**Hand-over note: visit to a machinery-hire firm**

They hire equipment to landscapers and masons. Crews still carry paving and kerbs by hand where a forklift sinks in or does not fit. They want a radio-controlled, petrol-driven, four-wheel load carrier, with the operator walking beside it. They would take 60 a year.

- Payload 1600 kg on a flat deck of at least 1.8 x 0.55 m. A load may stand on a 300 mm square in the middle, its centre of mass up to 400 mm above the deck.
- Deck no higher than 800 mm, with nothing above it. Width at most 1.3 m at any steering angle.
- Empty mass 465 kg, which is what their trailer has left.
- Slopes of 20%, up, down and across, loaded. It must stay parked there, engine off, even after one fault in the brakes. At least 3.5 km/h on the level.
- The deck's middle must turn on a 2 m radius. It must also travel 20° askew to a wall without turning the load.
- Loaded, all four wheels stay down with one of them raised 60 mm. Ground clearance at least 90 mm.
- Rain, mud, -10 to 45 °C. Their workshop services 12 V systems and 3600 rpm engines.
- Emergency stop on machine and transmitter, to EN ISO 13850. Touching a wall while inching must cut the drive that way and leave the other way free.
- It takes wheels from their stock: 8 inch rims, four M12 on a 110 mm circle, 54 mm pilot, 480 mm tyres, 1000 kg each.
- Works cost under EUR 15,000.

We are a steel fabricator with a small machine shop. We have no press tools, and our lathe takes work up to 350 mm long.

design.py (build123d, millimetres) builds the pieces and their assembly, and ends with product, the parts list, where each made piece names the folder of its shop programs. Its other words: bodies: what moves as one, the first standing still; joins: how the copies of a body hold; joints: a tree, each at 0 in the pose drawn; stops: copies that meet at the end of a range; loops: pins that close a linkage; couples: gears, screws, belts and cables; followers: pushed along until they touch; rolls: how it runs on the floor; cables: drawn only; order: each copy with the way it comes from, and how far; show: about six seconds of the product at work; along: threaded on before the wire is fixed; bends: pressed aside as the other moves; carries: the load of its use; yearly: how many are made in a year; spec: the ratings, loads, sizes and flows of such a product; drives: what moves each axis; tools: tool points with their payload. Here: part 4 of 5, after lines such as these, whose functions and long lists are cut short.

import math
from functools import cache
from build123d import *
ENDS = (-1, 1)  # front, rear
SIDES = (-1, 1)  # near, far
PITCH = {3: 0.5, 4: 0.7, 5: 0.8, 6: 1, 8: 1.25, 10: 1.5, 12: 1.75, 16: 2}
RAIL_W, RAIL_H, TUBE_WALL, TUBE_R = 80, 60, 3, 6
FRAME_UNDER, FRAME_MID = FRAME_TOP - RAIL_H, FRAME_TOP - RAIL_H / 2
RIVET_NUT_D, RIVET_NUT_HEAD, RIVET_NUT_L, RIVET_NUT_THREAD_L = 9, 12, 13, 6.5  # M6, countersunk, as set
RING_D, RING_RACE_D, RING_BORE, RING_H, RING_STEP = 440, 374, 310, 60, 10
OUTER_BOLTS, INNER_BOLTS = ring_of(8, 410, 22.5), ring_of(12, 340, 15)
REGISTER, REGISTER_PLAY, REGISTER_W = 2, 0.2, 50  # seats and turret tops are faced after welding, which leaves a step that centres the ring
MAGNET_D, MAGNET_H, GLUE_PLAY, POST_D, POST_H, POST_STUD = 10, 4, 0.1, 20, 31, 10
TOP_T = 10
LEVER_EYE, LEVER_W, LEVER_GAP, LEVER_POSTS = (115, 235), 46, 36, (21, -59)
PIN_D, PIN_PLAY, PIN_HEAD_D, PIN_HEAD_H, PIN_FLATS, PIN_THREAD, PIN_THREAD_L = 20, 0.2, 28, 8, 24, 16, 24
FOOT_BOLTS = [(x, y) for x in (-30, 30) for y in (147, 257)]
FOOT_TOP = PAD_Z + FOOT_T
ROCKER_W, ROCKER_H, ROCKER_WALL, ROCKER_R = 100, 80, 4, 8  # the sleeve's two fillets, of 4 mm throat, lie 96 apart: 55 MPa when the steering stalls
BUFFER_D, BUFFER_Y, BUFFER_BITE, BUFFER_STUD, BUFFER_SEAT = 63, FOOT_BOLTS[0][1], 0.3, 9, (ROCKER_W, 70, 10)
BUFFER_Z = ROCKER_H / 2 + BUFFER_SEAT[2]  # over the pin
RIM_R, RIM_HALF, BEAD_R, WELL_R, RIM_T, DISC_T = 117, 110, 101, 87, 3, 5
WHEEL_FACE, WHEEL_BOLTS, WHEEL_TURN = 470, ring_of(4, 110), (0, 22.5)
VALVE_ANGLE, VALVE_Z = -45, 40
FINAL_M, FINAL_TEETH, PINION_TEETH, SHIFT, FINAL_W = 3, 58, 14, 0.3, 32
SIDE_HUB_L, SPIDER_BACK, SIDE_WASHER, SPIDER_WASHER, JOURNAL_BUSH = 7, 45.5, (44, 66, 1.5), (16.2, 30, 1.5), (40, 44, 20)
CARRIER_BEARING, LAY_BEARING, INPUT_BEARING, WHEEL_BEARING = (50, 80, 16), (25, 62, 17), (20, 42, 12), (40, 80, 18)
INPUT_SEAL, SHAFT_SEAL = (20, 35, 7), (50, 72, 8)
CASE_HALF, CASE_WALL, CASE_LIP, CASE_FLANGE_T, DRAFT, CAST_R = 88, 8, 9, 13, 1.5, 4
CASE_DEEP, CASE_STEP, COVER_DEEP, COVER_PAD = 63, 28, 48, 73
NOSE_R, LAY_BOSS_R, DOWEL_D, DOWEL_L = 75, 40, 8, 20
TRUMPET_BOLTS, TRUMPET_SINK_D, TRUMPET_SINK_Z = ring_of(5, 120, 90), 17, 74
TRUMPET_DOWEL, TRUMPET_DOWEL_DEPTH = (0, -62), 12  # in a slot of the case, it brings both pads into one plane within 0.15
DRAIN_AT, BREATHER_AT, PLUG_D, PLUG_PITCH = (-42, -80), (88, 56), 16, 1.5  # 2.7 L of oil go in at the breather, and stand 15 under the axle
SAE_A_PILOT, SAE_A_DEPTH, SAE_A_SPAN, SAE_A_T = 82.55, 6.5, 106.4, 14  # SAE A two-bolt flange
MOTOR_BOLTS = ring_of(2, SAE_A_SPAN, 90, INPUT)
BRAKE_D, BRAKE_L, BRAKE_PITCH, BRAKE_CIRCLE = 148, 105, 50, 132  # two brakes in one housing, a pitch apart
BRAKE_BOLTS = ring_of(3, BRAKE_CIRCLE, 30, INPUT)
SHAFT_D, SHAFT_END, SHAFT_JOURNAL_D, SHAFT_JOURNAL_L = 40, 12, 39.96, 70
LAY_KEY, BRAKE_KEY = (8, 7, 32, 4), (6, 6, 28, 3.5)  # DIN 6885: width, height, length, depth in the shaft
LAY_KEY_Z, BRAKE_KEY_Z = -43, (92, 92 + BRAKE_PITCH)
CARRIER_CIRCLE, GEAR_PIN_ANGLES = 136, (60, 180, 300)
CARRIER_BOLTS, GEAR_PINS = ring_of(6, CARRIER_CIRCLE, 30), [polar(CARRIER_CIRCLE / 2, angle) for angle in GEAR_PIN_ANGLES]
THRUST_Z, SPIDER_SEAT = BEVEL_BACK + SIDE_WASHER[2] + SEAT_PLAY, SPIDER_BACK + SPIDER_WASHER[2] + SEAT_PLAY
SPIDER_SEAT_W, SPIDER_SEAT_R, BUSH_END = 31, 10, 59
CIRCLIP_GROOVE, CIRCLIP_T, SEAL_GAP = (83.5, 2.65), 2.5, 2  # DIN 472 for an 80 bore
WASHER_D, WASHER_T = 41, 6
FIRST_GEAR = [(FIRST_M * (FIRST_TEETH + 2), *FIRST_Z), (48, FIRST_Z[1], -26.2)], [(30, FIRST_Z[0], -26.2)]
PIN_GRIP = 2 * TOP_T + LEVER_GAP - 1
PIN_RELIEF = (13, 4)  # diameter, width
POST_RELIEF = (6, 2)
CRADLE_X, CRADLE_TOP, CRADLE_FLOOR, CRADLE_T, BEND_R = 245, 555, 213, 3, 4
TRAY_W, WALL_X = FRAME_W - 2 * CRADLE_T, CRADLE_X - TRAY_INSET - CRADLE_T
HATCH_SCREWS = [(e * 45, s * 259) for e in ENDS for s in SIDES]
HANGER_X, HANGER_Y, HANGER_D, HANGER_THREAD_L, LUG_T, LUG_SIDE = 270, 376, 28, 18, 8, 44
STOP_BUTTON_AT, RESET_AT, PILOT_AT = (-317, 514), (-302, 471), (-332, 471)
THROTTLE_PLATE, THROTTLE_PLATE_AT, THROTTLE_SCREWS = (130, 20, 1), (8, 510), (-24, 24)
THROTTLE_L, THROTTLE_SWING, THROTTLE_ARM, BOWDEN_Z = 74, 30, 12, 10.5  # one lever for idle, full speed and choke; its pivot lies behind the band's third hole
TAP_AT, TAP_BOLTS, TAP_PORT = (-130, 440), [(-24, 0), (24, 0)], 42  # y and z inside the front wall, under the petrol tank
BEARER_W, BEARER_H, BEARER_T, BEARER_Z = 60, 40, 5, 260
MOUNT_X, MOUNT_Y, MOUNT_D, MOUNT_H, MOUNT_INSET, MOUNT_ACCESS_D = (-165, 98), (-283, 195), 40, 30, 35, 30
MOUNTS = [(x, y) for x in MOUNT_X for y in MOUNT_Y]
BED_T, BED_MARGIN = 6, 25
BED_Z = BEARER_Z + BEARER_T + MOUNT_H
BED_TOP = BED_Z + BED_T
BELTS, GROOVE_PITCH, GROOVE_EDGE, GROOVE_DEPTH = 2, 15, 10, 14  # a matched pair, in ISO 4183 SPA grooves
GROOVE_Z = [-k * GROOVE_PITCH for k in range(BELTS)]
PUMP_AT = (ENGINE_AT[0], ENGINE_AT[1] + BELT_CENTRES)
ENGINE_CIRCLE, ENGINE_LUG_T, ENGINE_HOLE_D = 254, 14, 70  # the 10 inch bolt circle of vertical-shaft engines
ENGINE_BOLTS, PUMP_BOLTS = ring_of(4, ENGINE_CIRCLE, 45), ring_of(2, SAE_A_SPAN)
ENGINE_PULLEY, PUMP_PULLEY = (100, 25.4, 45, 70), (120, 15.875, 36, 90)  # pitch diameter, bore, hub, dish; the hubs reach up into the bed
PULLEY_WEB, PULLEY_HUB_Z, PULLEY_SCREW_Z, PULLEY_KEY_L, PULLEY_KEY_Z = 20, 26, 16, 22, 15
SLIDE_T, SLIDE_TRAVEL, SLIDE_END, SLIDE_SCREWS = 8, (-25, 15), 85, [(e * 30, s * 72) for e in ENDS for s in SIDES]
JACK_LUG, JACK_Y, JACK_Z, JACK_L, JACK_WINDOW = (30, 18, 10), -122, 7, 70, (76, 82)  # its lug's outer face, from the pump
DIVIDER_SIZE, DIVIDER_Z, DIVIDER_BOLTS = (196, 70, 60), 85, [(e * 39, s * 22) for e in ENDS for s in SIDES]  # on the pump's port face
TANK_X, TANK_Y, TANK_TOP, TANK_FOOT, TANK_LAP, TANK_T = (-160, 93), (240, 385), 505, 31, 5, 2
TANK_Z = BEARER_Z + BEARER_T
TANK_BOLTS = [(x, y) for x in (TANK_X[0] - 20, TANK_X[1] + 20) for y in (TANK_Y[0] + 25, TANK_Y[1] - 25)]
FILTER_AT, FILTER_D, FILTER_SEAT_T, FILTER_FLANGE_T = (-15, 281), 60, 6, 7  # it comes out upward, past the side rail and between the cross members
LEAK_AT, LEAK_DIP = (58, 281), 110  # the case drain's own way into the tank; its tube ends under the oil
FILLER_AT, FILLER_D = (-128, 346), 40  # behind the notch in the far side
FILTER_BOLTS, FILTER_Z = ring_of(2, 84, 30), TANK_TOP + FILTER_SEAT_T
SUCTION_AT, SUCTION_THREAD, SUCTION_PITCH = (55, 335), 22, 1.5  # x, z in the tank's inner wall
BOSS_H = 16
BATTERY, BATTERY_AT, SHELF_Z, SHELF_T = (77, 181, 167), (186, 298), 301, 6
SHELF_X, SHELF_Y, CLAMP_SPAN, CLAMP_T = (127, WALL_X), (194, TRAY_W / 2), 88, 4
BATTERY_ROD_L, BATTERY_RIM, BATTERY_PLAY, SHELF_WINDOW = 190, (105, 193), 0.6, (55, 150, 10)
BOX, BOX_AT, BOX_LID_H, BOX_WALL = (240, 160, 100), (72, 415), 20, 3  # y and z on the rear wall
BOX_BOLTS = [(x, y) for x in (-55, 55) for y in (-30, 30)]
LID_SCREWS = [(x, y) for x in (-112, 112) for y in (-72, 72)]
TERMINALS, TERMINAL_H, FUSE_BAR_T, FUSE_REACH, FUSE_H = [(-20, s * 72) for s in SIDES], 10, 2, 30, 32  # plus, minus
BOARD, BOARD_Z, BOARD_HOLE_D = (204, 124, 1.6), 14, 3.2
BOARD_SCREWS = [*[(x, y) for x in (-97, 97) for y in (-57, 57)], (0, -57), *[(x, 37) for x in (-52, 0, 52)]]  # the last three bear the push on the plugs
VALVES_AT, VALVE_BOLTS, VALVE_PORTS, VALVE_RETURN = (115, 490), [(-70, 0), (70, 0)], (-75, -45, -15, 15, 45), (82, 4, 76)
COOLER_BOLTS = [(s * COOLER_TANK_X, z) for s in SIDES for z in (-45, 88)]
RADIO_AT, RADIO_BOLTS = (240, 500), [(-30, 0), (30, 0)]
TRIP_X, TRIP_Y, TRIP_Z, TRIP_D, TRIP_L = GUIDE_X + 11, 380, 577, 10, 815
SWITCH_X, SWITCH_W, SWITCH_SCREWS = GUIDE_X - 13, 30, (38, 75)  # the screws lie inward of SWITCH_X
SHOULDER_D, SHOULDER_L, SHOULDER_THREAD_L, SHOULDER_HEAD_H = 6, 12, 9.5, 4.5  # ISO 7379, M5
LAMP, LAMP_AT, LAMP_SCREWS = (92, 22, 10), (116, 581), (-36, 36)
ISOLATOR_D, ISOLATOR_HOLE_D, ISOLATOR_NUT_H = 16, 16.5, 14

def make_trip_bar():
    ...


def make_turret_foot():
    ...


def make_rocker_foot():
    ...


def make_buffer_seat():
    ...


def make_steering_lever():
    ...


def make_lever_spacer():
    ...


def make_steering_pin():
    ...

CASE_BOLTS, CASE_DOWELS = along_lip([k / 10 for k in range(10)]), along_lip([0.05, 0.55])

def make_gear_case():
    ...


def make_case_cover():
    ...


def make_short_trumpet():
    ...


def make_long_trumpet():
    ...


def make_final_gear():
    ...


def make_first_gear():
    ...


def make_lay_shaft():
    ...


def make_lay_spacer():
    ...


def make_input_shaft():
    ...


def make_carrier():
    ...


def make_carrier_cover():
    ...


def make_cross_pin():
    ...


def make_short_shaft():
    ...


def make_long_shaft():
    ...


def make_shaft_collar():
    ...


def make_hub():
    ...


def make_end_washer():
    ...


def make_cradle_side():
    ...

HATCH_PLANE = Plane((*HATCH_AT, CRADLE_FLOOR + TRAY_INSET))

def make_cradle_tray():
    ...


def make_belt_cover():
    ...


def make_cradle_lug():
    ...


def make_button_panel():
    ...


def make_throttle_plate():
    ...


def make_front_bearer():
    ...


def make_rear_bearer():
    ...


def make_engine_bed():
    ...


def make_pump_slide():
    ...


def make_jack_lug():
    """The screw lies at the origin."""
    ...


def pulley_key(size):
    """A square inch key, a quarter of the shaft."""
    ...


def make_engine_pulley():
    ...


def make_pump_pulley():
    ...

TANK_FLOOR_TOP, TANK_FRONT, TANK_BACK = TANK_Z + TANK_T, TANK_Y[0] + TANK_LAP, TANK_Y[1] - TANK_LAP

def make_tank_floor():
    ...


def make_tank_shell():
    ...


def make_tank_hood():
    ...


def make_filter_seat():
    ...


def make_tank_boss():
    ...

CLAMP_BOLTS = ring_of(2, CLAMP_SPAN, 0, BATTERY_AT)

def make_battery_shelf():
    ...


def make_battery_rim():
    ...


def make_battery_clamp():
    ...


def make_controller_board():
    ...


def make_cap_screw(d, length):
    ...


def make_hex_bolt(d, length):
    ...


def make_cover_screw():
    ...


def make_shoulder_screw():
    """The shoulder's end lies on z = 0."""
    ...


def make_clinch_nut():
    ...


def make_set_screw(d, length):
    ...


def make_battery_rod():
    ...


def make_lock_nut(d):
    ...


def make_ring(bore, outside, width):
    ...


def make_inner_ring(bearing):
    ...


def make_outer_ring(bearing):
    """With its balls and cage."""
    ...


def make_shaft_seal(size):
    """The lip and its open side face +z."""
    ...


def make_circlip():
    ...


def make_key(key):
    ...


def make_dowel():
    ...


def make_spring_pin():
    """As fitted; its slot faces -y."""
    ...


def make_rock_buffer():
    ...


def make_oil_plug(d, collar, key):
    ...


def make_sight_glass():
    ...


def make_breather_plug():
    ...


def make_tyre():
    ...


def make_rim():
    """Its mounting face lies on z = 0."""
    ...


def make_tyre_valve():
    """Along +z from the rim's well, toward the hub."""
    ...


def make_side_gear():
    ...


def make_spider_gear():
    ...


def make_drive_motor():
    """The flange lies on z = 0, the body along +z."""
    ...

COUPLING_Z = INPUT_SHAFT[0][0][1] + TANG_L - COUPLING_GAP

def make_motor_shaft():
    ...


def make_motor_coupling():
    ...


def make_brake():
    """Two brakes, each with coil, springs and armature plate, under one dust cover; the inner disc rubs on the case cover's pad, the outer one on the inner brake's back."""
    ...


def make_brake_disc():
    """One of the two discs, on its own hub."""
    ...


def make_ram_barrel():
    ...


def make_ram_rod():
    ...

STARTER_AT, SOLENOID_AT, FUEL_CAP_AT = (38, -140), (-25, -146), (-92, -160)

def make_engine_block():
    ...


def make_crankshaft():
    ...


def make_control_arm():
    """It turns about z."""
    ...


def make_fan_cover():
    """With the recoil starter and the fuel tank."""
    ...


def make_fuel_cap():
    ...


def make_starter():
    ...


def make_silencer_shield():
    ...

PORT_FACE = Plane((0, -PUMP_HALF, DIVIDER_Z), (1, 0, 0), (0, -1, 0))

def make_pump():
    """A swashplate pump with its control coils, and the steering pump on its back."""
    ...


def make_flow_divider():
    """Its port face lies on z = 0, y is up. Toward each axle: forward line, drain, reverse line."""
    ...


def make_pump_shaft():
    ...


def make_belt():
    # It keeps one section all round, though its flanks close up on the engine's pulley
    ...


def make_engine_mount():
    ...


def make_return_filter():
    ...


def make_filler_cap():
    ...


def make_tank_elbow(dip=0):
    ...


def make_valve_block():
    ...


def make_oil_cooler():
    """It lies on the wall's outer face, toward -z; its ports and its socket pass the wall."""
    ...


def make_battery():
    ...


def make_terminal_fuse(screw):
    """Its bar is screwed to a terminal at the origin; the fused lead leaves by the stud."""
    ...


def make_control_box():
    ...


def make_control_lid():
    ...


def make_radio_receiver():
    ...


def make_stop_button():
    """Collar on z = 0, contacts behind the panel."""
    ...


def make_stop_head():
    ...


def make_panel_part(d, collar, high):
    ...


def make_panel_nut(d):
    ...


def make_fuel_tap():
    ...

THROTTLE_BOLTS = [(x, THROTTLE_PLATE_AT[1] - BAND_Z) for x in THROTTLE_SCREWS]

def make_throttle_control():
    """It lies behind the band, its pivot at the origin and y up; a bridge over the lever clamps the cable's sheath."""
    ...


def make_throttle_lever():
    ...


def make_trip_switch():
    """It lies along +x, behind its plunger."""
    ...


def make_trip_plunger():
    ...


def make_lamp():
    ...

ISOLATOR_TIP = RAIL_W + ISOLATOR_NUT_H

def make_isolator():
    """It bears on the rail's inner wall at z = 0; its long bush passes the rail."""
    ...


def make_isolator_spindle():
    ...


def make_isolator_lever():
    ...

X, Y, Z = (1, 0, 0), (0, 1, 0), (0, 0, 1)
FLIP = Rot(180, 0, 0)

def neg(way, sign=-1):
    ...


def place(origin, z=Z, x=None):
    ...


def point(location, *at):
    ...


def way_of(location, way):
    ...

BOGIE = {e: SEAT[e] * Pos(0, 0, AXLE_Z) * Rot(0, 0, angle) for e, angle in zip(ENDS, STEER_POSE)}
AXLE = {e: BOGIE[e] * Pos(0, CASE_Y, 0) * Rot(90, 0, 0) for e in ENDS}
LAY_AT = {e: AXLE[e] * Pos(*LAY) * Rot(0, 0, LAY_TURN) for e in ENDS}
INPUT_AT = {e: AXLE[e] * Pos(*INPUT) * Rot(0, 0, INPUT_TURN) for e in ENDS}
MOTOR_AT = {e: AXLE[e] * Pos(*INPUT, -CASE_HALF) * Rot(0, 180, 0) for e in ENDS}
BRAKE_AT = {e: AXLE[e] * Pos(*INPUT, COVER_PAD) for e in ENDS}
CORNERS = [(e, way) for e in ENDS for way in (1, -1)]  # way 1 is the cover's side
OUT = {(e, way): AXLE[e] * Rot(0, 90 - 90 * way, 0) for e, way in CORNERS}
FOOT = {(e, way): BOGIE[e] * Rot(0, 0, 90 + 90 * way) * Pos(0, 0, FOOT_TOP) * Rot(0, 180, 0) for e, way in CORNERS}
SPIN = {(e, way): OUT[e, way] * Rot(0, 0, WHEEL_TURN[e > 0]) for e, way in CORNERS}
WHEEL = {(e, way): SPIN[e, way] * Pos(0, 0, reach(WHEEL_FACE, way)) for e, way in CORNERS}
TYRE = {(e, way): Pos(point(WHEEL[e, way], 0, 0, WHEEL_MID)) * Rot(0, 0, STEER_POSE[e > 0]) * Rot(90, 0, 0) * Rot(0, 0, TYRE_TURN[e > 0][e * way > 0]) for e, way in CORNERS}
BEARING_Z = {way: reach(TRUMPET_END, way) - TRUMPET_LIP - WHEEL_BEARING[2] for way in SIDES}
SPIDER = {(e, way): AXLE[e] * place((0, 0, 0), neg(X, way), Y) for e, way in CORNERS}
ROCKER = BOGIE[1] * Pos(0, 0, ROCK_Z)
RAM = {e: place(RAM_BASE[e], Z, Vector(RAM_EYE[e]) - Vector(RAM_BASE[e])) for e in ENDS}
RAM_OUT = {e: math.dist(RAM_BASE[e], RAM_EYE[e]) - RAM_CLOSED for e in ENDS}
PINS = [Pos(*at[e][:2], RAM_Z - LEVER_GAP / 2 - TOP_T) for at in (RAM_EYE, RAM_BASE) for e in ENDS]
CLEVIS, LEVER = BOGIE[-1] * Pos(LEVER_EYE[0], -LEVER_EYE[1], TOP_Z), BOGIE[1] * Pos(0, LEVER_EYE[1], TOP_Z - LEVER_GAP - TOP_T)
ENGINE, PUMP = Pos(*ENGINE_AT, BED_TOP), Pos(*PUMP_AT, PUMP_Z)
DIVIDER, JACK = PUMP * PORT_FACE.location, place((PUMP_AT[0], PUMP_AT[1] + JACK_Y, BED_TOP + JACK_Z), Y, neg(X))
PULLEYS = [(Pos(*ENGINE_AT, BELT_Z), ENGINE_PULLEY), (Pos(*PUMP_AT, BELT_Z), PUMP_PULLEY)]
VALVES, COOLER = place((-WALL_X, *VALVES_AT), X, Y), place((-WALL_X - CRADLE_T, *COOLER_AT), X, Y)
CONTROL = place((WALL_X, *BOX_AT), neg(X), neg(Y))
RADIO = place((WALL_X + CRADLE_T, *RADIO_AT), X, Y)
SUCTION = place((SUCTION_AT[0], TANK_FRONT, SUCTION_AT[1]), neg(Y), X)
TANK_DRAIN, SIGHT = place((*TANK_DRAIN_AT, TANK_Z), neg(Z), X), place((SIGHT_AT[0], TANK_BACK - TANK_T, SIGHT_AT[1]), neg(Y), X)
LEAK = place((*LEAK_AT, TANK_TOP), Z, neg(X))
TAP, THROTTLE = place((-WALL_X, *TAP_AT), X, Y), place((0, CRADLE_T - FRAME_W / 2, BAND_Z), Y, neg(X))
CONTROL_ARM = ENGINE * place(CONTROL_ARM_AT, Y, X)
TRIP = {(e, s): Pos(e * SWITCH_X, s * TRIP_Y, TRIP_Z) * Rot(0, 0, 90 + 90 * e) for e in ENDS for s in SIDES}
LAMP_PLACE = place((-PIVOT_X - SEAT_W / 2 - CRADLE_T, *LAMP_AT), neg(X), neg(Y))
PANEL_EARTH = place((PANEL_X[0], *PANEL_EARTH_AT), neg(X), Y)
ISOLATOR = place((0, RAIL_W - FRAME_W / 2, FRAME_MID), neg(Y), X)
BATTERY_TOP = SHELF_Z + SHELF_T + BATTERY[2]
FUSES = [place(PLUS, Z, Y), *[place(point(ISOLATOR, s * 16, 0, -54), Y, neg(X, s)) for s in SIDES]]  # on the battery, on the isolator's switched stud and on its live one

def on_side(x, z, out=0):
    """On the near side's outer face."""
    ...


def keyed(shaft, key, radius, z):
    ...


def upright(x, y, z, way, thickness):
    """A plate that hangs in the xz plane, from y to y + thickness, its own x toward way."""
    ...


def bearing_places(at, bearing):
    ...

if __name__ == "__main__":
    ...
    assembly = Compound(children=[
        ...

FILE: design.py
        *[ROCKER * Pos(0, s * BUFFER_Y, ROCKER_H / 2) * make_buffer_seat() for s in SIDES],  # Buffer seat
        *[ROCKER * Pos(0, s * BUFFER_Y, BUFFER_Z) * make_rock_buffer() for s in SIDES],  # Rock buffer
        *[FOOT[-1, way] * make_turret_foot() for way in (1, -1)],  # Turret foot
        *[FOOT[1, way] * make_rocker_foot() for way in (1, -1)],  # Rocker foot
        *[BOGIE[e] * Pos(x, -way * y, FOOT_TOP) * make_cap_screw(12, 30) for e, way in CORNERS for x, y in FOOT_BOLTS],  # Foot screw
        LEVER * make_steering_lever(),  # Steering lever-1
        *[LEVER * Pos(x, 0, TOP_T) * make_lever_spacer() for x in LEVER_POSTS],  # Lever spacer
        *[RAM[e] * make_ram_barrel() for e in ENDS],  # Steering cylinder
        *[RAM[e] * Pos(RAM_OUT[e], 0, 0) * make_ram_rod() for e in ENDS],  # Piston rod
        *[at * make_steering_pin() for at in PINS],  # Steering pin
        *[at * Pos(0, 0, 2 * TOP_T + LEVER_GAP) * make_ring(17, 30, 3) for at in PINS],  # Pin washer
        *[at * Pos(0, 0, 2 * TOP_T + LEVER_GAP + 3) * make_lock_nut(PIN_THREAD) for at in PINS],  # Pin nut

        *[AXLE[e] * make_gear_case() for e in ENDS],  # Gear case
        *[AXLE[e] * make_case_cover() for e in ENDS],  # Case cover
        *[AXLE[e] * Pos(*p, -DOWEL_L / 2) * make_dowel() for e in ENDS for p in CASE_DOWELS],  # Case dowel
        *[AXLE[e] * Pos(*p, CASE_FLANGE_T) * make_cap_screw(8, 25) for e in ENDS for p in CASE_BOLTS],  # Case screw
        *[AXLE[e] * Pos(*DRAIN_AT, COVER_PAD) * make_oil_plug(PLUG_D, 21, 8) for e in ENDS],  # Oil plug
        *[AXLE[e] * Pos(*BREATHER_AT, COVER_PAD) * make_breather_plug() for e in ENDS],  # Breather plug
        *[OUT[e, 1] * Pos(0, 0, CASE_HALF) * make_short_trumpet() for e in ENDS],  # Short trumpet
        *[OUT[e, -1] * Pos(0, 0, CASE_HALF) * make_long_trumpet() for e in ENDS],  # Long trumpet
        *[OUT[c] * Pos(*TRUMPET_DOWEL, CASE_HALF - DOWEL_L / 2) * make_dowel() for c in CORNERS],  # Trumpet dowel
        *[OUT[c] * Pos(*p, TRUMPET_SINK_Z) * FLIP * make_cap_screw(10, 30) for c in CORNERS for p in TRUMPET_BOLTS],  # Trumpet screw
        *[OUT[c] * Pos(0, 0, BEARING_Z[c[1]] - SEAL_GAP) * FLIP * make_shaft_seal(SHAFT_SEAL) for c in CORNERS],  # Shaft seal
        *[INPUT_AT[e] * Pos(0, 0, COVER_PAD) * FLIP * make_shaft_seal(INPUT_SEAL) for e in ENDS],  # Input seal
        *[AXLE[e] * make_carrier() for e in ENDS],  # Differential carrier
        *[AXLE[e] * make_carrier_cover() for e in ENDS],  # Carrier cover
        *[AXLE[e] * make_final_gear() for e in ENDS],  # Final gear
        *[AXLE[e] * Rot(0, 0, angle) * Pos(CARRIER_CIRCLE / 2, 0, -FINAL_W / 2) * make_spring_pin() for e in ENDS for angle in GEAR_PIN_ANGLES],  # Gear pin
        *[AXLE[e] * Pos(*p, -FINAL_W / 2) * FLIP * make_cap_screw(8, 60) for e in ENDS for p in CARRIER_BOLTS],  # Carrier screw
        *[AXLE[e] * Rot(0, 90, 0) * make_cross_pin() for e in ENDS],  # Cross pin
        *[SPIDER[c] * make_spider_gear() for c in CORNERS],  # Spider gear
        *[SPIDER[c] * Pos(0, 0, SPIDER_SEAT) * FLIP * make_ring(*SPIDER_WASHER) for c in CORNERS],  # Spider gear washer
        *[SPIN[c] * make_side_gear() for c in CORNERS],  # Side gear
        *[OUT[c] * Pos(0, 0, THRUST_Z) * FLIP * make_ring(*SIDE_WASHER) for c in CORNERS],  # Side gear washer
        *[OUT[c] * Pos(0, 0, BUSH_END) * FLIP * make_ring(*JOURNAL_BUSH) for c in CORNERS],  # Journal bush
        *[OUT[c] * Pos(0, 0, CASE_DEEP) * make_inner_ring(CARRIER_BEARING) for c in CORNERS],  # Carrier bearing inner
        *[OUT[c] * Pos(0, 0, CASE_DEEP) * make_outer_ring(CARRIER_BEARING) for c in CORNERS],  # Carrier bearing outer
        *[LAY_AT[e] * make_lay_shaft() for e in ENDS],  # Intermediate shaft
        *[LAY_AT[e] * make_first_gear() for e in ENDS],  # First gear
        *[LAY_AT[e] * make_lay_spacer() for e in ENDS],  # Gear spacer
        *[keyed(LAY_AT[e], LAY_KEY, FIRST_GEAR[1][0][0] / 2, LAY_KEY_Z) * make_key(LAY_KEY) for e in ENDS],  # Gear key
        *[at * make_inner_ring(LAY_BEARING) for at in bearing_places(LAY_AT, LAY_BEARING)],  # Intermediate bearing inner
        *[at * make_outer_ring(LAY_BEARING) for at in bearing_places(LAY_AT, LAY_BEARING)],  # Intermediate bearing outer
        *[INPUT_AT[e] * make_input_shaft() for e in ENDS],  # Input shaft
        *[at * make_inner_ring(INPUT_BEARING) for at in bearing_places(INPUT_AT, INPUT_BEARING)],  # Input bearing inner
        *[at * make_outer_ring(INPUT_BEARING) for at in bearing_places(INPUT_AT, INPUT_BEARING)],  # Input bearing outer
        *[MOTOR_AT[e] * make_drive_motor() for e in ENDS],  # Drive motor
        *[INPUT_AT[e] * Pos(0, 0, -CASE_HALF) * FLIP * make_motor_shaft() for e in ENDS],  # Motor shaft
        *[INPUT_AT[e] * Pos(0, 0, COUPLING_Z) * make_motor_coupling() for e in ENDS],  # Motor coupling
        *[AXLE[e] * Pos(*p, -CASE_HALF - SAE_A_T) * FLIP * make_cap_screw(10, 30) for e in ENDS for p in MOTOR_BOLTS],  # Motor screw
        *[BRAKE_AT[e] * make_brake() for e in ENDS],  # Brake
        *[INPUT_AT[e] * Pos(0, 0, COVER_PAD + z) * make_brake_disc() for e in ENDS for z in (0, BRAKE_PITCH)],  # Brake disc
        *[keyed(INPUT_AT[e], BRAKE_KEY, INPUT_BEARING[0] / 2, z) * make_key(BRAKE_KEY) for e in ENDS for z in BRAKE_KEY_Z],  # Brake key
        *[AXLE[e] * Pos(*p, COVER_PAD + BRAKE_L) * make_cap_screw(6, 120) for e in ENDS for p in BRAKE_BOLTS],  # Brake screw
        *[SPIN[e, 1] * Pos(0, 0, SHAFT_END) * make_short_shaft() for e in ENDS],  # Short half shaft
        *[SPIN[e, -1] * Pos(0, 0, SHAFT_END) * make_long_shaft() for e in ENDS],  # Long half shaft
        *[SPIN[c] * Pos(0, 0, BEARING_Z[c[1]]) * FLIP * make_shaft_collar() for c in CORNERS],  # Shaft collar
        *[SPIN[c] * Pos(0, 0, BEARING_Z[c[1]]) * make_inner_ring(WHEEL_BEARING) for c in CORNERS],  # Wheel bearing inner
        *[OUT[c] * Pos(0, 0, BEARING_Z[c[1]]) * make_outer_ring(WHEEL_BEARING) for c in CORNERS],  # Wheel bearing outer
        *[OUT[c] * Pos(0, 0, BEARING_Z[c[1]] + WHEEL_BEARING[2]) * make_circlip() for c in CORNERS],  # Bearing circlip
        *[WHEEL[c] * make_hub() for c in CORNERS],  # Hub
        *[WHEEL[c] * make_end_washer() for c in CORNERS],  # End washer
        *[WHEEL[c] * Pos(0, 0, WASHER_T) * make_cap_screw(12, 30) for c in CORNERS],  # Hub screw with thread lock
        *[WHEEL[c] * make_rim() for c in CORNERS],  # Rim
        *[TYRE[c] * make_tyre() for c in CORNERS],  # Tyre
        *[WHEEL[c] * Rot(0, 0, VALVE_ANGLE) * place((WELL_R, 0, VALVE_Z), neg(X), Z) * make_tyre_valve() for c in CORNERS],  # Tyre valve
        *[WHEEL[c] * Pos(*p, DISC_T + 2) * make_hex_bolt(12, 20) for c in CORNERS for p in WHEEL_BOLTS],  # Wheel bolt with thread lock

        Pos() * make_cradle_tray(),  # Cradle tray-1

        *[HATCH_PLANE.location * Pos(*p, CRADLE_T) * make_clinch_nut() for p in HATCH_SCREWS],  # Cover nut
        HATCH_PLANE.location * Pos(0, 0, -CRADLE_T) * make_belt_cover(),  # Belt cover-1
        *[HATCH_PLANE.location * Pos(*p, -CRADLE_T) * FLIP * make_cover_screw() for p in HATCH_SCREWS],  # Cover screw with thread lock
        *[upright(0, s * (TRAY_W + CRADLE_T) / 2 - CRADLE_T / 2, 0, 1, CRADLE_T) * make_cradle_side() for s in SIDES],  # Cradle side
        *[Pos(e * HANGER_X, s * HANGER_Y, CRADLE_TOP - LUG_T) * Rot(0, 0, 90 - 90 * e) * make_cradle_lug() for e in ENDS for s in SIDES],  # Cradle lug
        *[Pos(e * HANGER_X, s * HANGER_Y, CRADLE_TOP - LUG_T) * FLIP * make_hex_bolt(12, 20) for e in ENDS for s in SIDES],  # Hanger bolt with thread lock
        Pos() * make_button_panel(),  # Button panel-1
        PANEL_EARTH * make_cap_screw(5, 10),  # Earth screw-1
        PANEL_EARTH * Pos(0, 0, -CRADLE_T) * FLIP * make_lock_nut(5),  # Earth nut-1
        Pos(MOUNT_X[0] - MOUNT_INSET, 0, BEARER_Z) * Rot(0, 0, -90) * make_front_bearer(),  # Front bearer-1
        Pos(MOUNT_X[1] + MOUNT_INSET, 0, BEARER_Z) * Rot(0, 0, 90) * make_rear_bearer(),  # Rear bearer-1
        Pos(0, 0, SHELF_Z) * make_battery_shelf(),  # Battery shelf-1
        Pos(*BATTERY_AT, SHELF_Z + SHELF_T) * make_battery_rim(),  # Battery rim-1
        Pos(0, 0, BED_Z) * make_engine_bed(),  # Engine bed-1
        *[Pos(*p, BED_Z - MOUNT_H) * make_engine_mount() for p in MOUNTS],  # Engine mount
        *[Pos(*p, BED_TOP) * make_lock_nut(8) for p in MOUNTS],  # Mount nut
        *[Pos(*p, BEARER_Z) * FLIP * make_cap_screw(8, 16) for p in MOUNTS],  # Mount screw with thread lock
        ENGINE * make_engine_block(),  # Engine-1
        ENGINE * make_crankshaft(),  # Crankshaft-1
        CONTROL_ARM * make_control_arm(),  # Engine control arm-1
        ENGINE * make_fan_cover(),  # Engine fan cover-1
        ENGINE * Pos(*FUEL_CAP_AT, 240) * make_fuel_cap(),  # Fuel cap-1
        ENGINE * make_starter(),  # Starter motor-1
        ENGINE * make_silencer_shield(),  # Silencer shield-1
        *[ENGINE * Pos(*p, -BED_T) * FLIP * make_cap_screw(8, 20) for p in ENGINE_BOLTS],  # Engine screw with thread lock
        PUMP * make_pump(),  # Pump-1
        PUMP * make_pump_shaft(),  # Pump shaft-1
        DIVIDER * make_flow_divider(),  # Flow divider-1
        *[DIVIDER * Pos(*p, DIVIDER_SIZE[2]) * make_cap_screw(8, 80) for p in DIVIDER_BOLTS],  # Divider screw
        Pos(*PUMP_AT, BED_TOP) * make_pump_slide(),  # Pump slide-1
        *[Pos(*PUMP_AT, BED_Z) * Pos(*p) * FLIP * make_ring(8.4, 16, 1.6) for p in SLIDE_SCREWS],  # Slide washer
        *[Pos(*PUMP_AT, BED_Z) * Pos(*p, -1.6) * FLIP * make_cap_screw(8, 16) for p in SLIDE_SCREWS],  # Slide screw
        JACK * make_jack_lug(),  # Jack lug-1
        JACK * Pos(0, 0, -JACK_Y - SLIDE_END - JACK_L) * FLIP * make_hex_bolt(8, JACK_L),  # Jack screw-1
        JACK * FLIP * make_panel_nut(8),  # Jack nut-1
        *[PUMP * Pos(*p, -SLIDE_T) * FLIP * make_hex_bolt(10, 35) for p in PUMP_BOLTS],  # Pump bolt
        *[PUMP * Pos(*p, SAE_A_T) * make_lock_nut(10) for p in PUMP_BOLTS],  # Pump nut
        PULLEYS[0][0] * make_engine_pulley(),  # Engine pulley-1
        PULLEYS[1][0] * make_pump_pulley(),  # Pump pulley-1
        keyed(PULLEYS[0][0], pulley_key(ENGINE_PULLEY), ENGINE_PULLEY[1] / 2, PULLEY_KEY_Z) * make_key(pulley_key(ENGINE_PULLEY)),  # Engine key-1
        keyed(PULLEYS[1][0], pulley_key(PUMP_PULLEY), PUMP_PULLEY[1] / 2, PULLEY_KEY_Z) * make_key(pulley_key(PUMP_PULLEY)),  # Pump key-1
        *[at * place((0, size[1] / 2 + 10, PULLEY_SCREW_Z), Y, X) * make_set_screw(6, 10) for at, size in PULLEYS],  # Pulley set screw
        *[PULLEYS[0][0] * Pos(0, 0, z) * make_belt() for z in GROOVE_Z],  # V-belt
        Pos() * make_tank_hood(),  # Tank hood-1
        Pos() * make_tank_shell(),  # Tank shell-1
        Pos(0, 0, TANK_Z) * make_tank_floor(),  # Tank floor-1
        *[at * make_tank_boss() for at in (SUCTION, TANK_DRAIN, SIGHT, LEAK)],  # Tank boss
        TANK_DRAIN * Pos(0, 0, BOSS_H) * make_oil_plug(SUCTION_THREAD, 27, 10),  # Tank drain plug-1
        SIGHT * Pos(0, 0, -TANK_T) * FLIP * make_sight_glass(),  # Sight glass-1
        SUCTION * Pos(0, 0, BOSS_H) * make_tank_elbow(),  # Suction elbow-1
        LEAK * Pos(0, 0, BOSS_H) * make_tank_elbow(LEAK_DIP),  # Drain elbow-1
        *[Pos(*p, TANK_FLOOR_TOP) * make_cap_screw(5, 8) for p in TANK_BOLTS],  # Tank screw with thread lock
        Pos(*FILTER_AT, TANK_TOP) * make_filter_seat(),  # Filter seat-1
        Pos(*FILTER_AT, FILTER_Z) * make_return_filter(),  # Return filter-1
        *[Pos(*FILTER_AT) * Pos(*p, FILTER_Z + FILTER_FLANGE_T) * make_cap_screw(6, 12) for p in FILTER_BOLTS],  # Filter screw
        Pos(*FILLER_AT, TANK_TOP) * make_filler_cap(),  # Filler cap-1
        VALVES * make_valve_block(),  # Steering valve block-1
        COOLER * make_oil_cooler(),  # Oil cooler-1
        *[VALVES * Pos(*p, -CRADLE_T) * FLIP * make_cap_screw(8, 16) for p in VALVE_BOLTS],  # Wall screw with thread lock
        *[COOLER * Pos(*p, CRADLE_T) * make_cap_screw(8, 16) for p in COOLER_BOLTS],  # Wall screw with thread lock
        Pos(*BATTERY_AT, SHELF_Z + SHELF_T) * make_battery(),  # Battery-1
        Pos(*BATTERY_AT, BATTERY_TOP) * make_battery_clamp(),  # Battery clamp-1
        *[Pos(*p, SHELF_Z + BATTERY_ROD_L) * make_battery_rod() for p in CLAMP_BOLTS],  # Battery rod
        *[Pos(*p, BATTERY_TOP + CLAMP_T) * make_lock_nut(6) for p in CLAMP_BOLTS],  # Battery nut
        FUSES[0] * make_terminal_fuse(5),  # Main fuse-1
        FUSES[1] * make_terminal_fuse(8),  # Controller fuse-1
        FUSES[2] * make_terminal_fuse(8),  # Charge fuse-1
        FUSES[0] * Pos(0, 0, FUSE_BAR_T) * make_cap_screw(5, 10),  # Terminal screw-1
        *[at * Pos(0, 0, FUSE_BAR_T) * make_cap_screw(8, 12) for at in FUSES[1:]],  # Isolator screw
        CONTROL * make_control_box(),  # Control box-1
        CONTROL * Pos(0, 0, BOX[2]) * make_control_lid(),  # Control box lid-1
        CONTROL * Pos(0, 0, BOARD_Z) * make_controller_board(),  # Controller board-1
        *[CONTROL * Pos(*p, BOARD_Z + BOARD[2]) * make_cap_screw(3, 8) for p in BOARD_SCREWS],  # Board screw
        *[CONTROL * Pos(*p, BOX[2] + BOX_LID_H) * make_cap_screw(4, 30) for p in LID_SCREWS],  # Lid screw
        RADIO * make_radio_receiver(),  # Radio receiver-1
        *[CONTROL * Pos(*p, -CRADLE_T) * FLIP * make_cap_screw(4, 12) for p in BOX_BOLTS],  # Box screw
        *[RADIO * Pos(*p, -CRADLE_T) * FLIP * make_cap_screw(4, 12) for p in RADIO_BOLTS],  # Radio screw
        on_side(*STOP_BUTTON_AT) * make_stop_button(),  # Emergency stop button-1
        on_side(*STOP_BUTTON_AT) * make_stop_head(),  # Emergency stop head-1
        on_side(*STOP_BUTTON_AT, -CRADLE_T) * FLIP * make_panel_nut(22),  # Stop button nut-1
        on_side(*RESET_AT) * make_panel_part(12, 16, 3),  # Reset button-1
        on_side(*RESET_AT, -CRADLE_T) * FLIP * make_panel_nut(12),  # Reset button nut-1
        on_side(*PILOT_AT) * make_panel_part(8, 10, 3),  # Pilot lamp-1
        on_side(*PILOT_AT, -CRADLE_T) * FLIP * make_panel_nut(8),  # Pilot lamp nut-1
        on_side(*THROTTLE_PLATE_AT) * make_throttle_plate(),  # Throttle plate-1
        THROTTLE * make_throttle_control(),  # Throttle control-1
        THROTTLE * make_throttle_lever(),  # Throttle lever-1
        *[on_side(x, THROTTLE_PLATE_AT[1], THROTTLE_PLATE[2]) * make_cap_screw(5, 12) for x in THROTTLE_SCREWS],  # Throttle screw
        TAP * make_fuel_tap(),  # Fuel tap-1
        *[TAP * Pos(*p, -CRADLE_T) * FLIP * make_cap_screw(5, 12) for p in TAP_BOLTS],  # Tap screw

        *[at * make_trip_switch() for at in TRIP.values()],  # Trip switch
        *[at * make_trip_plunger() for at in TRIP.values()],  # Trip switch plunger
        *[place((e * TRIP_X, 0, TRIP_Z), Y, X) * make_trip_bar() for e in ENDS],  # Trip bar
        *[place((e * (TRIP_X - TRIP_D / 2), s * TRIP_Y, TRIP_Z), neg(X, -e), Y) * make_shoulder_screw() for e, s in TRIP],  # Trip screw with thread lock
        *[place((e * (SWITCH_X - x), s * (TRIP_Y + SWITCH_W / 2), TRIP_Z), neg(Y, s), X) * make_cap_screw(5, 35) for e, s in TRIP for x in SWITCH_SCREWS],  # Switch screw
        LAMP_PLACE * make_lamp(),  # Work lamp-1
        *[LAMP_PLACE * Pos(x, 0, LAMP[2]) * make_cap_screw(3, 14) for x in LAMP_SCREWS],  # Lamp screw
        ISOLATOR * make_isolator(),  # Battery isolator-1
        ISOLATOR * make_isolator_spindle(),  # Isolator spindle-1
        on_side(0, FRAME_MID) * make_ring(ISOLATOR_D, 26, ISOLATOR_NUT_H),  # Isolator nut-1
        ISOLATOR * Pos(0, 0, ISOLATOR_TIP + 1) * make_isolator_lever(),  # Isolator lever-1
    ])


# ======== The product
GREY, LIGHT, DARK, BLACK = "#6e7072 paint", "#909294 paint", "#55575a paint", "#1a1a1b paint"
S235, S355, C45, SHAFT_STEEL, GEAR_STEEL, IRON = "mild steel S235", "structural steel S355", "steel C45", "alloy steel 42CrMo4", "case-hardening steel 16MnCr5", "cast iron"
NAME = {-1: "front", 1: "rear"}


def made(material, finish, *names):
    return {name: {"folder": name.lower().replace(" ", "_"), "material": material, "finish": finish} for name in names}


def standard(size, *names):
    return {name: {"bought": size} for name in names}


def unit(sold_as, finish, grams, material="steel", threads=(), **more):
    return {"bought": sold_as, "finish": finish, "grams": grams, "material": material, **({"threads": list(threads)} if threads else {}), **more}


def thread(d, start, end, male=False, pitch=None):
    return {"male": male, "d": d, "pitch": pitch or PITCH[d], "from": list(start), "to": list(end)}


def tapped(d, places, z0, z1):
    return [thread(d, (*p, z0), (*p, z1)) for p in places]


SLEWING_RING = "four-point ball slewing ring 310 x 440 x 60, sealed, 120 kN axial, 12 kN m"
CYLINDER = "hydraulic cylinder 40/20 x 230, spherical eyes for 20 mm pins, load-holding valve, 160 bar"
MOTOR = "hydraulic axial piston motor 16 cm3, SAE A flange, tang shaft, 200 bar, 45 N m, 20 to 3600 rpm, with pulse encoder"
BRAKE = "spring-applied double brake 2 x 30 N m, each with its own disc, springs and 12 V 40 W coil held at half current, bore 20, 148 x 105, with dust cover, drain hole and release screws"
PETROL_ENGINE = "vertical-shaft petrol engine 340 cc, 6.6 kW at 3600 rpm, shaft 25.4 mm, one arm for throttle and choke, electric start, 12 V 20 A charging coil with rectifier, regulator and speed output"
TANDEM_PUMP = "variable piston pump 11 cm3, 200 bar, 12 V proportional control with 0.5 s ramp orifices, charge pump, relief and tow valves, with 2.5 cm3 steering gear pump, SAE A flange, long keyed 5/8 inch shaft"
ENCLOSURE = "polycarbonate enclosure 240 x 160 x 120, IP67, with 16 cable glands M12 and vent"
STOP_BUTTON = "mushroom emergency stop button for a 22 mm hole, low 30 mm head, 2 NC, IP67"
TRIP_SWITCH = "safety limit switch with sprung plunger, 7 mm stroke, 15 N, 2 NC, IP67"
ISOLATOR_SWITCH = "battery isolator switch 12 V 150 A with long bush, 90 degree detent"
RESET_BUTTON, PILOT_LAMP = "panel push button 12 mm, 1 NO, IP67", "panel indicator lamp 8 mm, LED, 12 V DC"
THROTTLE_CONTROL = "throttle and choke lever with friction pivot and 0.8 m Bowden cable"
TERMINAL_FUSE = "sealed terminal fuse with holder and stud, 12 V"
BEVELS = "forged and hardened differential bevel gear, module 4.5"

pieces = {
    **made(S355, GREY, "Side rail", "Cross member", "Ring beam", "Ring seat", "Steering stop", "Anchor web", "Anchor gusset", "Anchor lug", "Lashing tab"),  # the fifth lug takes its turret's colour
    **made(S235, GREY, "End plate", "Hanger post", "Trip guide", "Switch plate", "Bar arm", "Lamp bracket"),
    **made(S355, LIGHT, "Front turret top", "Rear turret top", "Clevis web", "Arch plate", "Turret cheek", "Turret foot", "Steering lever", "Lever spacer"),
    **made(S355, LIGHT, "Pivot plate", "Rock stop", "Rocker beam", "Rocker leg", "Rocker sleeve", "Rocker foot", "Buffer seat"),
    **made(S235, DARK, "Cradle tray", "Cradle side", "Cradle lug", "Button panel", "Front bearer", "Rear bearer", "Battery shelf", "Battery rim", "Engine bed", "Tank hood", "Tank shell", "Tank floor", "Tank boss", "Filter seat", "Jack lug"),
    **made(IRON, BLACK, "Gear case", "Case cover", "Short trumpet", "Long trumpet"),
    **made(GEAR_STEEL, "steel", "Final gear", "First gear", "Intermediate shaft", "Input shaft"),
    **made(C45, "steel", "Differential carrier", "Carrier cover", "Gear spacer"),
    **made(SHAFT_STEEL, "steel", "Short half shaft", "Long half shaft", "Shaft collar"),  # bought quenched and tempered
    **made(SHAFT_STEEL, "zinc steel", "Trip bar"),
    **made("hardened shaft steel", "steel", "Cross pin"),
    **made("hardened shaft steel", "chrome", "Rock pin"),
    **made(C45, "zinc steel", "Hub", "Steering pin", "Engine pulley", "Pump pulley"),
    **made(S235, "zinc steel", "Battery clamp", "Pin keeper", "Pump slide"),
    **made(S355, "blackened steel", "End washer"),
    **made("aluminium 6061-T6", "aluminium", "Magnet post"),
    **made("aluminium 5052-H32", "aluminium", "Load plate", "Throttle plate"),
    **made("aluminium 5052-H32", DARK, "Belt cover"),
    **made("plywood", "#4a4744 paint", "Deck"),
    **made("FR4", "green plastic", "Controller board"),
    # Thread lock also goes on the seat, ring, foot, case, carrier, motor, brake, sensor, tap and set screws, the battery rods, the buffers and the magnet posts;
    # on the trumpet screws it is the sealing kind, as their holes lead out of the oil
    **standard("ISO4762 M12x30", "Seat screw", "Foot screw", "Hub screw with thread lock"),
    **standard("ISO4762 M10x30", "Trumpet screw", "Motor screw"),
    **standard("ISO4762 M8x80", "Divider screw"),
    **standard("ISO4762 M8x60", "Carrier screw"),
    **standard("ISO4762 M8x25", "Case screw"),
    **standard("ISO4762 M8x20", "Engine screw with thread lock"),
    **standard("ISO4762 M8x16", "Mount screw with thread lock", "Wall screw with thread lock", "Keeper screw with thread lock", "Slide screw"),
    **standard("ISO4762 M8x12", "Isolator screw"),
    **standard("ISO4017 M8x70", "Jack screw"),
    **standard("ISO4035 M8", "Jack nut"),
    **standard("ROD M6x190", "Battery rod"),
    **standard("ISO7040 M6", "Battery nut"),
    **standard("ISO7380 M6x10", "Cover screw with thread lock"),
    **standard("CLINCH M6", "Cover nut"),
    **standard("ISO4762 M6x120", "Brake screw"),
    **standard("ISO4762 M6x12", "Filter screw"),
    **standard("ISO4762 M5x35", "Switch screw"),
    **standard("ISO4762 M5x16", "Sensor screw"),
    **standard("ISO4762 M5x12", "Tap screw", "Throttle screw"),
    **standard("ISO4762 M5x10", "Terminal screw", "Earth screw"),
    **standard("ISO7040 M5", "Earth nut"),
    **standard("ISO4762 M5x8", "Tank screw with thread lock"),
    **standard("ISO4762 M4x12", "Box screw", "Radio screw"),
    **standard("ISO4762 M4x30", "Lid screw"),
    **standard("ISO4762 M3x14", "Lamp screw"),
    **standard("ISO4762 M3x8", "Board screw"),
    **standard("ISO4017 M12x20", "Wheel bolt with thread lock", "Hanger bolt with thread lock"),
    **standard("ISO4017 M10x25", "Ring bolt"),
    **standard("ISO4017 M10x35", "Pump bolt"),
    **standard("ISO7040 M10", "Pump nut"),
    **standard("ISO10642 M6x35", "Deck screw"),
    **standard("ISO4026 M6x10", "Pulley set screw"),
    **standard("ISO7040 M16", "Pin nut"),
    **standard("ISO7040 M8", "Mount nut"),
    **standard("ISO7089 M16", "Pin washer"),
    **standard("ISO7089 M8", "Slide washer"),
    **standard("ISO2338 8x20", "Case dowel", "Trumpet dowel"),
    **standard("MAGNET 10x4", "Sensor magnet"),  # magnetised across its diameter
    **standard("BEARING 6004", "Input bearing inner", "Input bearing outer"),
    "Intermediate bearing inner": unit("ball bearing 6305, 25 x 62 x 17", "steel", 70),
    "Intermediate bearing outer": unit("ball bearing 6305, 25 x 62 x 17", "steel", 160),
    "Carrier bearing inner": unit("ball bearing 6010, 50 x 80 x 16", "steel", 90),
    "Carrier bearing outer": unit("ball bearing 6010, 50 x 80 x 16", "steel", 170),
    "Wheel bearing inner": unit("ball bearing 6208-2RS, 40 x 80 x 18", "steel", 120),
    "Wheel bearing outer": unit("ball bearing 6208-2RS, 40 x 80 x 18", "steel", 250),
    "Bearing circlip": unit("bore circlip DIN 472 80 x 2.5, groove 83.5 x 2.65", "blackened steel", 22, "spring steel", flexible=True),
    "Shaft seal": unit("rotary shaft seal 50 x 72 x 8, type A, nbr", "black rubber", 34, "rubber NBR"),
    "Input seal": unit("rotary shaft seal 20 x 35 x 7, type A, nbr", "black rubber", 9, "rubber NBR"),
    "Hose bush": unit("slit rubber grommet bush for a 28 mm hole, 40 long, bore 18", "black rubber", 18, "rubber EPDM"),
    "Window grommet": unit("rubber edge trim for 12 mm plate, 270 long, closed to a ring", "black rubber", 11, "rubber EPDM"),
    "Journal bush": unit("wrapped composite bush 40 x 44 x 20", "tin-plated steel", 40),
    "Rock bush": unit("flanged composite bush 35 x 39 x 26, flange 47", "tin-plated steel", 54),
    "Side gear washer": unit("bronze thrust washer 44 x 66 x 1.5 with oil pockets", "bronze", 25, "phosphor bronze"),
    "Spider gear washer": unit("bronze thrust washer 16 x 30 x 1.5 with oil pockets", "bronze", 7, "phosphor bronze"),
    "Motor coupling": unit("hardened Oldham coupling for 8 mm tangs, 30 x 22, 70 N m", "blackened steel", 90),
    "Plate rivet": unit("hammer-drive rivet 4 x 7, round head", "blackened steel", 1.3),
    "Gear key": unit("parallel key DIN6885 A 8 x 7 x 32, steel C45", "steel", 13),
    "Brake key": unit("parallel key DIN6885 A 6 x 6 x 28, steel C45", "steel", 7.5),
    "Pump key": unit("parallel key 5/32 x 5/32 x 7/8 inch, steel C45", "steel", 2.6),
    "Engine key": unit("parallel key 1/4 x 1/4 x 7/8 inch, steel C45", "steel", 6.5),
    "Gear pin": unit("slotted spring pin ISO 8752 10 x 50, heavy duty, 70.16 kN", "blackened steel", 18, "spring steel"),
    "Rock buffer": unit("polyurethane rubber buffer 63 x 60, 90 Shore A, 950 N/mm, stud M10", "black rubber", 270, "rubber PU", [thread(10, (0, 0, 0), (0, 0, -BUFFER_STUD), True)]),
    "Oil plug": unit("screw plug DIN908 M16x1.5, steel, hexagon socket 8, with seal", "zinc steel", 24, threads=[thread(PLUG_D, (0, 0, 0), (0, 0, -12), True, PLUG_PITCH)]),
    "Tank drain plug": unit("screw plug DIN908 M22x1.5, steel, hexagon socket 10, with seal", "zinc steel", 45, threads=[thread(SUCTION_THREAD, (0, 0, 0), (0, 0, -12), True, SUCTION_PITCH)]),
    "Sight glass": unit("oil level sight glass M22x1.5 with seal, hexagon 27", "aluminium", 16, "aluminium", [thread(SUCTION_THREAD, (0, 0, 0), (0, 0, -10), True, SUCTION_PITCH)]),
    "Breather plug": unit("breather plug M16x1.5 with filter and seal", "brass", 40, "brass", [thread(PLUG_D, (0, 0, 0), (0, 0, -12), True, PLUG_PITCH)]),
    "Rivet nut": unit("blind rivet nut M6, countersunk head, knurled, sheet 1.5-4.5, steel", "zinc steel", 4, threads=tapped(6, [(0, 0)], RIVET_NUT_THREAD_L - RIVET_NUT_L, -RIVET_NUT_L)),
    "Trip screw with thread lock": unit("shoulder screw 6 x 12, M5, ISO 7379, 12.9", "blackened steel", 6.4, threads=[thread(5, (0, 0, -2.4), (0, 0, -SHOULDER_THREAD_L), True)]),
    "Side gear": unit(f"{BEVELS}, 16 teeth, hub 44, square bore 26", "blackened steel", 370),
    "Spider gear": unit(f"{BEVELS}, 10 teeth, flat back, bore 16", "blackened steel", 150),
    "Tyre": unit("tubeless tractor-tread tyre 19 x 9.50-8, 14 ply, 1000 kg at 5 km/h", "#262626 rubber", 8100, "rubber NR"),
    "Rim": unit("steel wheel rim 8 inch, 4 holes on 110, pilot 54, 5 mm disc, 1000 kg", "#a8a9ab paint", 3750),
    "Tyre valve": unit("snap-in tyre valve TR412", "black rubber", 8, "rubber EPDM"),
    "Slewing ring outer": unit(SLEWING_RING, BLACK, 15400, threads=tapped(12, OUTER_BOLTS, RING_H, RING_H - 26)),
    "Slewing ring inner": unit(SLEWING_RING, BLACK, 13000, threads=tapped(10, INNER_BOLTS, 0, 22)),
    "Steering angle sensor": unit("touchless Hall absolute encoder, 5 V, 0.5 to 4.5 V, IP69", "black plastic", 60, "PBT-GF30"),
    "Steering cylinder": unit(CYLINDER, BLACK, 2600),
    "Piston rod": unit(CYLINDER, "chrome", 1200),
    "Drive motor": unit(MOTOR, DARK, 4200, "aluminium"),
    "Motor shaft": unit(MOTOR, "steel", 700),
    "Brake": unit(BRAKE, BLACK, 7000),
    "Brake disc": unit(BRAKE, "blackened steel", 560),
    "Engine": unit(PETROL_ENGINE, "#2c2c2e paint", 22000, "aluminium", tapped(8, ENGINE_BOLTS, 0, ENGINE_LUG_T)),
    "Crankshaft": unit(PETROL_ENGINE, "steel", 1100),
    "Engine control arm": unit(PETROL_ENGINE, "zinc steel", 10),
    "Engine fan cover": unit(PETROL_ENGINE, "#303032 paint", 3400),
    "Fuel cap": unit(PETROL_ENGINE, "light grey plastic", 50, "PA6"),
    "Starter motor": unit(PETROL_ENGINE, "zinc steel", 2100),
    "Silencer shield": unit(PETROL_ENGINE, "zinc steel", 350),
    "Pump": unit(TANDEM_PUMP, DARK, 9500, "aluminium", [thread(8, *[point(PORT_FACE.location, *p, z) for z in (0, -24)]) for p in DIVIDER_BOLTS]),
    "Flow divider": unit("flange-on traction manifold, 40 L/min, 210 bar: 50:50 flow divider and combiner with balancing orifice, loop flushing valve, O-rings", "aluminium", 2700, "aluminium"),
    "Pump shaft": unit(TANDEM_PUMP, "steel", 940),
    "V-belt": unit("V-belt XPA 1000, 12.7 x 10, 4.8 kW, one of a matched pair", "black rubber", 110, "rubber", flexible=True),
    "Engine mount": unit("rubber buffer mount 40 x 30 M8, stud 18 mm and tapped hole", "black rubber", 87, "steel",
                         [thread(8, (0, 0, MOUNT_H), (0, 0, MOUNT_H + 18), True), *tapped(8, [(0, 0)], 0, 13)]),
    "Suction elbow": unit("adjustable hose elbow M22x1.5 with O-ring, DN16", "zinc steel", 170, threads=[thread(SUCTION_THREAD, (0, 0, 0), (0, 0, -14), True, SUCTION_PITCH)]),
    "Drain elbow": unit("adjustable hose elbow M22x1.5 with O-ring and 110 mm dip tube, DN12", "zinc steel", 210, threads=[thread(SUCTION_THREAD, (0, 0, 0), (0, 0, -14), True, SUCTION_PITCH)]),
    "Return filter": unit("tank-top return filter 10 micron, 40 L/min, with gasket", "aluminium", 700, "aluminium"),
    "Filler cap": unit("push-in filler breather cap, 40 mm hole", "black plastic", 50, "PA6"),
    "Steering valve block": unit("open-centre manifold with two 4/3 proportional valves 12 V 1.5 A and a 100 bar relief valve", "aluminium", 4800, "aluminium", tapped(8, VALVE_BOLTS, 0, 18)),
    "Oil cooler": unit("oil cooler 2.6 kW at 40 K with cold bypass, guarded fan 12 V 48 W, thermostat and temperature sensor", BLACK, 3900, "aluminium", tapped(8, COOLER_BOLTS, 0, -18)),
    "Battery": unit("AGM lead battery 12 V 18 Ah, 181 x 77 x 167", "black plastic", 5600, "ABS", tapped(5, TERMINALS, BATTERY[2] + TERMINAL_H, BATTERY[2])),
    "Main fuse": unit(f"{TERMINAL_FUSE} 125 A", "red plastic", 45, "PA6"),
    "Controller fuse": unit(f"{TERMINAL_FUSE} 30 A", "red plastic", 45, "PA6"),
    "Charge fuse": unit(f"{TERMINAL_FUSE} 30 A", "red plastic", 45, "PA6"),
    "Control box": unit(ENCLOSURE, "light grey plastic", 720, "PC", [*tapped(4, LID_SCREWS, BOX[2], BOX[2] - 14), *tapped(3, BOARD_SCREWS, BOARD_Z, BOARD_Z - 9), *tapped(4, BOX_BOLTS, 0, 10)]),
    "Control box lid": unit(f"lid with gasket for {ENCLOSURE}", "light grey plastic", 200, "PC"),
    "Radio receiver": unit("radio remote control receiver 433 MHz, 12 V, serial output, two stop relays, IP67, as a set with its paired two-stick transmitter", "black plastic", 300, "PA6",
                           tapped(4, RADIO_BOLTS, 0, 10)),  # the driver wears the transmitter, with its mode switch, start key and stop button
    "Emergency stop button": unit(STOP_BUTTON, "yellow plastic", 42, "PA6", [thread(22, (0, 0, -0.5), (0, 0, -46), True, 1.5)]),
    "Emergency stop head": unit(STOP_BUTTON, "red plastic", 9, "PA6"),
    "Stop button nut": unit("panel nut M22x1.5", "black plastic", 4, "PA6", [thread(22, (0, 0, 0), (0, 0, 4), pitch=1.5)]),
    "Reset button": unit(RESET_BUTTON, "black plastic", 10, "PA6", [thread(12, (0, 0, -0.5), (0, 0, -24), True, 0.75)]),
    "Reset button nut": unit("panel nut M12x0.75", "nickel", 3, "brass", [thread(12, (0, 0, 0), (0, 0, 4), pitch=0.75)]),
    "Pilot lamp": unit(PILOT_LAMP, "chrome", 6, "brass", [thread(8, (0, 0, -0.5), (0, 0, -24), True, 0.75)]),
    "Pilot lamp nut": unit("panel nut M8x0.75", "nickel", 2, "brass", [thread(8, (0, 0, 0), (0, 0, 4), pitch=0.75)]),
    "Fuel tap": unit("solenoid fuel tap 12 V 4 W, 6 mm hose", "zinc steel", 130, "zinc", tapped(5, TAP_BOLTS, 0, 11)),
    "Throttle control": unit(THROTTLE_CONTROL, "zinc steel", 95, threads=tapped(5, THROTTLE_BOLTS, 0, 10)),
    "Throttle lever": unit(THROTTLE_CONTROL, "zinc steel", 22),
    "Trip switch": unit(TRIP_SWITCH, "grey paint", 220, "zinc"),
    "Trip switch plunger": unit(TRIP_SWITCH, "steel", 14),
    "Work lamp": unit("LED marker lamp 12 V 3 W, 92 x 22, IP67", "white plastic", 35, "PC"),
    "Battery isolator": unit(ISOLATOR_SWITCH, "black plastic", 260, "PA6", [thread(ISOLATOR_D, (0, 0, RAIL_W - 5), (0, 0, ISOLATOR_TIP), True, 1), *tapped(8, [(s * 16, 0) for s in SIDES], -54, -42)]),
    "Isolator spindle": unit(ISOLATOR_SWITCH, "steel", 60),
    "Isolator nut": unit("round panel nut M16x1, 26 x 14", "chrome", 35, "brass", [thread(ISOLATOR_D, (0, 0, 0), (0, 0, ISOLATOR_NUT_H), pitch=1)]),
    "Isolator lever": unit("push-on lever 86 mm for a 5.6 square spindle", "black plastic", 20, "PA6"),
}
pieces["Steering pin"]["threads"] = [thread(PIN_THREAD, (0, 0, PIN_GRIP + PIN_RELIEF[1]), (0, 0, PIN_GRIP + PIN_THREAD_L), True)]
pieces["Magnet post"]["threads"] = [thread(8, (0, 0, -POST_RELIEF[1]), (0, 0, -POST_STUD), True)]
pieces["Battery shelf"]["threads"] = tapped(6, CLAMP_BOLTS, 0, SHELF_T)
pieces["Buffer seat"]["threads"] = tapped(10, [(0, 0)], 0, BUFFER_SEAT[2])
pieces["Front turret top"]["threads"] = pieces["Rear turret top"]["threads"] = tapped(8, [(0, 0)], 0, TOP_T + REGISTER)


def copies(name, first, count=1):
    return [f"{name}-{first + k}" for k in range(count)]

def at_end(e, name, count=1):
    """The copies of a piece at one end of the machine, which has count of them."""
    return copies(name, 1 + count * (e > 0), count)


def one(e, name):
    return at_end(e, name)[0]


def each(e, *names, count=1):
    return [copy for name in names for copy in at_end(e, name, count)]


def at_corner(corner, *names, count=1):
    return [copy for name in names for copy in copies(name, 1 + count * CORNERS.index(corner), count)]


def by_length(corner, name):
    return one(corner[0], f"{'Short' if corner[1] > 0 else 'Long'} {name}")


def wheel_name(corner):
    return f"{NAME[corner[0]]} {'left' if corner[0] * corner[1] < 0 else 'right'} wheel"


def hinge(name, on, moves, location, **more):
    return {"name": name, "type": "hinge", "on": on, "moves": moves, "at": point(location, 0, 0, 0), "axis": way_of(location, Z), **more}


def put(what, way=None, travel=None, **more):
    what = [what] if isinstance(what, str) else what
    return {"put": what, **({"from": list(way), "travel": travel} if way else {}), **more}


def in_turn(what, way, travel):
    return [put(copy, way, travel) for copy in what]


def group(name, *steps):
    return {"group": name, "steps": list(steps)}


def welds(first, others):
    return [[first, other, "weld"] for other in others]


def bearing(name, number):
    return [f"{name} bearing inner-{number}", f"{name} bearing outer-{number}"]


RAILS = copies("Side rail", 1, 2)
TOP = {-1: "Front turret top-1", 1: "Rear turret top-1"}
FORK = {-1: ["Clevis web-1", "Anchor lug-5"], 1: ["Steering lever-1", *copies("Lever spacer", 1, 2)]}
WALLS = {-1: [*copies("Arch plate", 1, 2), *copies("Turret cheek", 1, 2)], 1: [*copies("Pivot plate", 1, 2), *copies("Rock stop", 1, 2)]}
FEET = {-1: copies("Turret foot", 1, 2), 1: copies("Rocker foot", 1, 2)}
AXLE_BODY = {-1: "front bogie", 1: "rear axle"}
ENGINE_PARTS = ["Engine-1", "Crankshaft-1", "Engine control arm-1", "Engine fan cover-1", "Fuel cap-1", "Starter motor-1", "Silencer shield-1"]
bodies = {"frame": RAILS,
          "crankshaft": ["Crankshaft-1", "Engine pulley-1", "Engine key-1", "Pulley set screw-1"],
          "pump shaft": ["Pump shaft-1", "Pump pulley-1", "Pump key-1", "Pulley set screw-2"],
          "isolator lever": ["Isolator spindle-1", "Isolator lever-1"], "throttle lever": ["Throttle lever-1"], "control arm": ["Engine control arm-1"],
          "front bogie": [], "rear bogie": ["Rock pin-1", "Pin keeper-1", *copies("Keeper screw with thread lock", 1, 2)],
          "rear axle": ["Rocker beam-1", "Rocker sleeve-1", *[copy for name in ("Rocker leg", "Rock bush", "Buffer seat", "Rock buffer") for copy in copies(name, 1, 2)]]}
joints = [hinge("engine", "frame", "crankshaft", PULLEYS[0][0]), hinge("pump", "frame", "pump shaft", PULLEYS[1][0]),
          hinge("isolator", "frame", "isolator lever", ISOLATOR, range=[-90, 0], holds_by=["Battery isolator-1", "Isolator spindle-1"]),
          hinge("throttle", "frame", "throttle lever", THROTTLE, range=[-THROTTLE_SWING, THROTTLE_SWING], holds_by=["Throttle control-1", "Throttle lever-1"]),
          hinge("control arm", "frame", "control arm", CONTROL_ARM, range=[-THROTTLE_SWING, THROTTLE_SWING])]
couples = [*[{"follows": "pump", "drive": "engine", "between": ["Pump pulley-1", "Engine pulley-1"], "belt": belt} for belt in copies("V-belt", 1, BELTS)],
           {"follows": "control arm", "drive": "throttle", "ratio": 1, "cable": True}]
MOTOR_TORQUE, EFFICIENCY = 45, 0.9  # N m at 200 bar; of both gear stages and the differential
# In an emergency stop the pump centres over 0.5 s and adds nothing to the brakes; the gears' friction does
STOP_TORQUE = 1350
# At its 100 bar relief a cylinder gives 1860 N m where it is weakest, pulling at full lock, and 3300 where it is strongest
STEER_PEAK, STEER_STALL = 1800, 3300
# Some 3.3 kW of the engine reach the wheels. The controller swivels the pump back as the engine slows: rated torque up to 25 rpm, top speed up to 335 N m. Downhill it does so above 3800 rpm
drives, loops, stops, followers = [], [], [], []
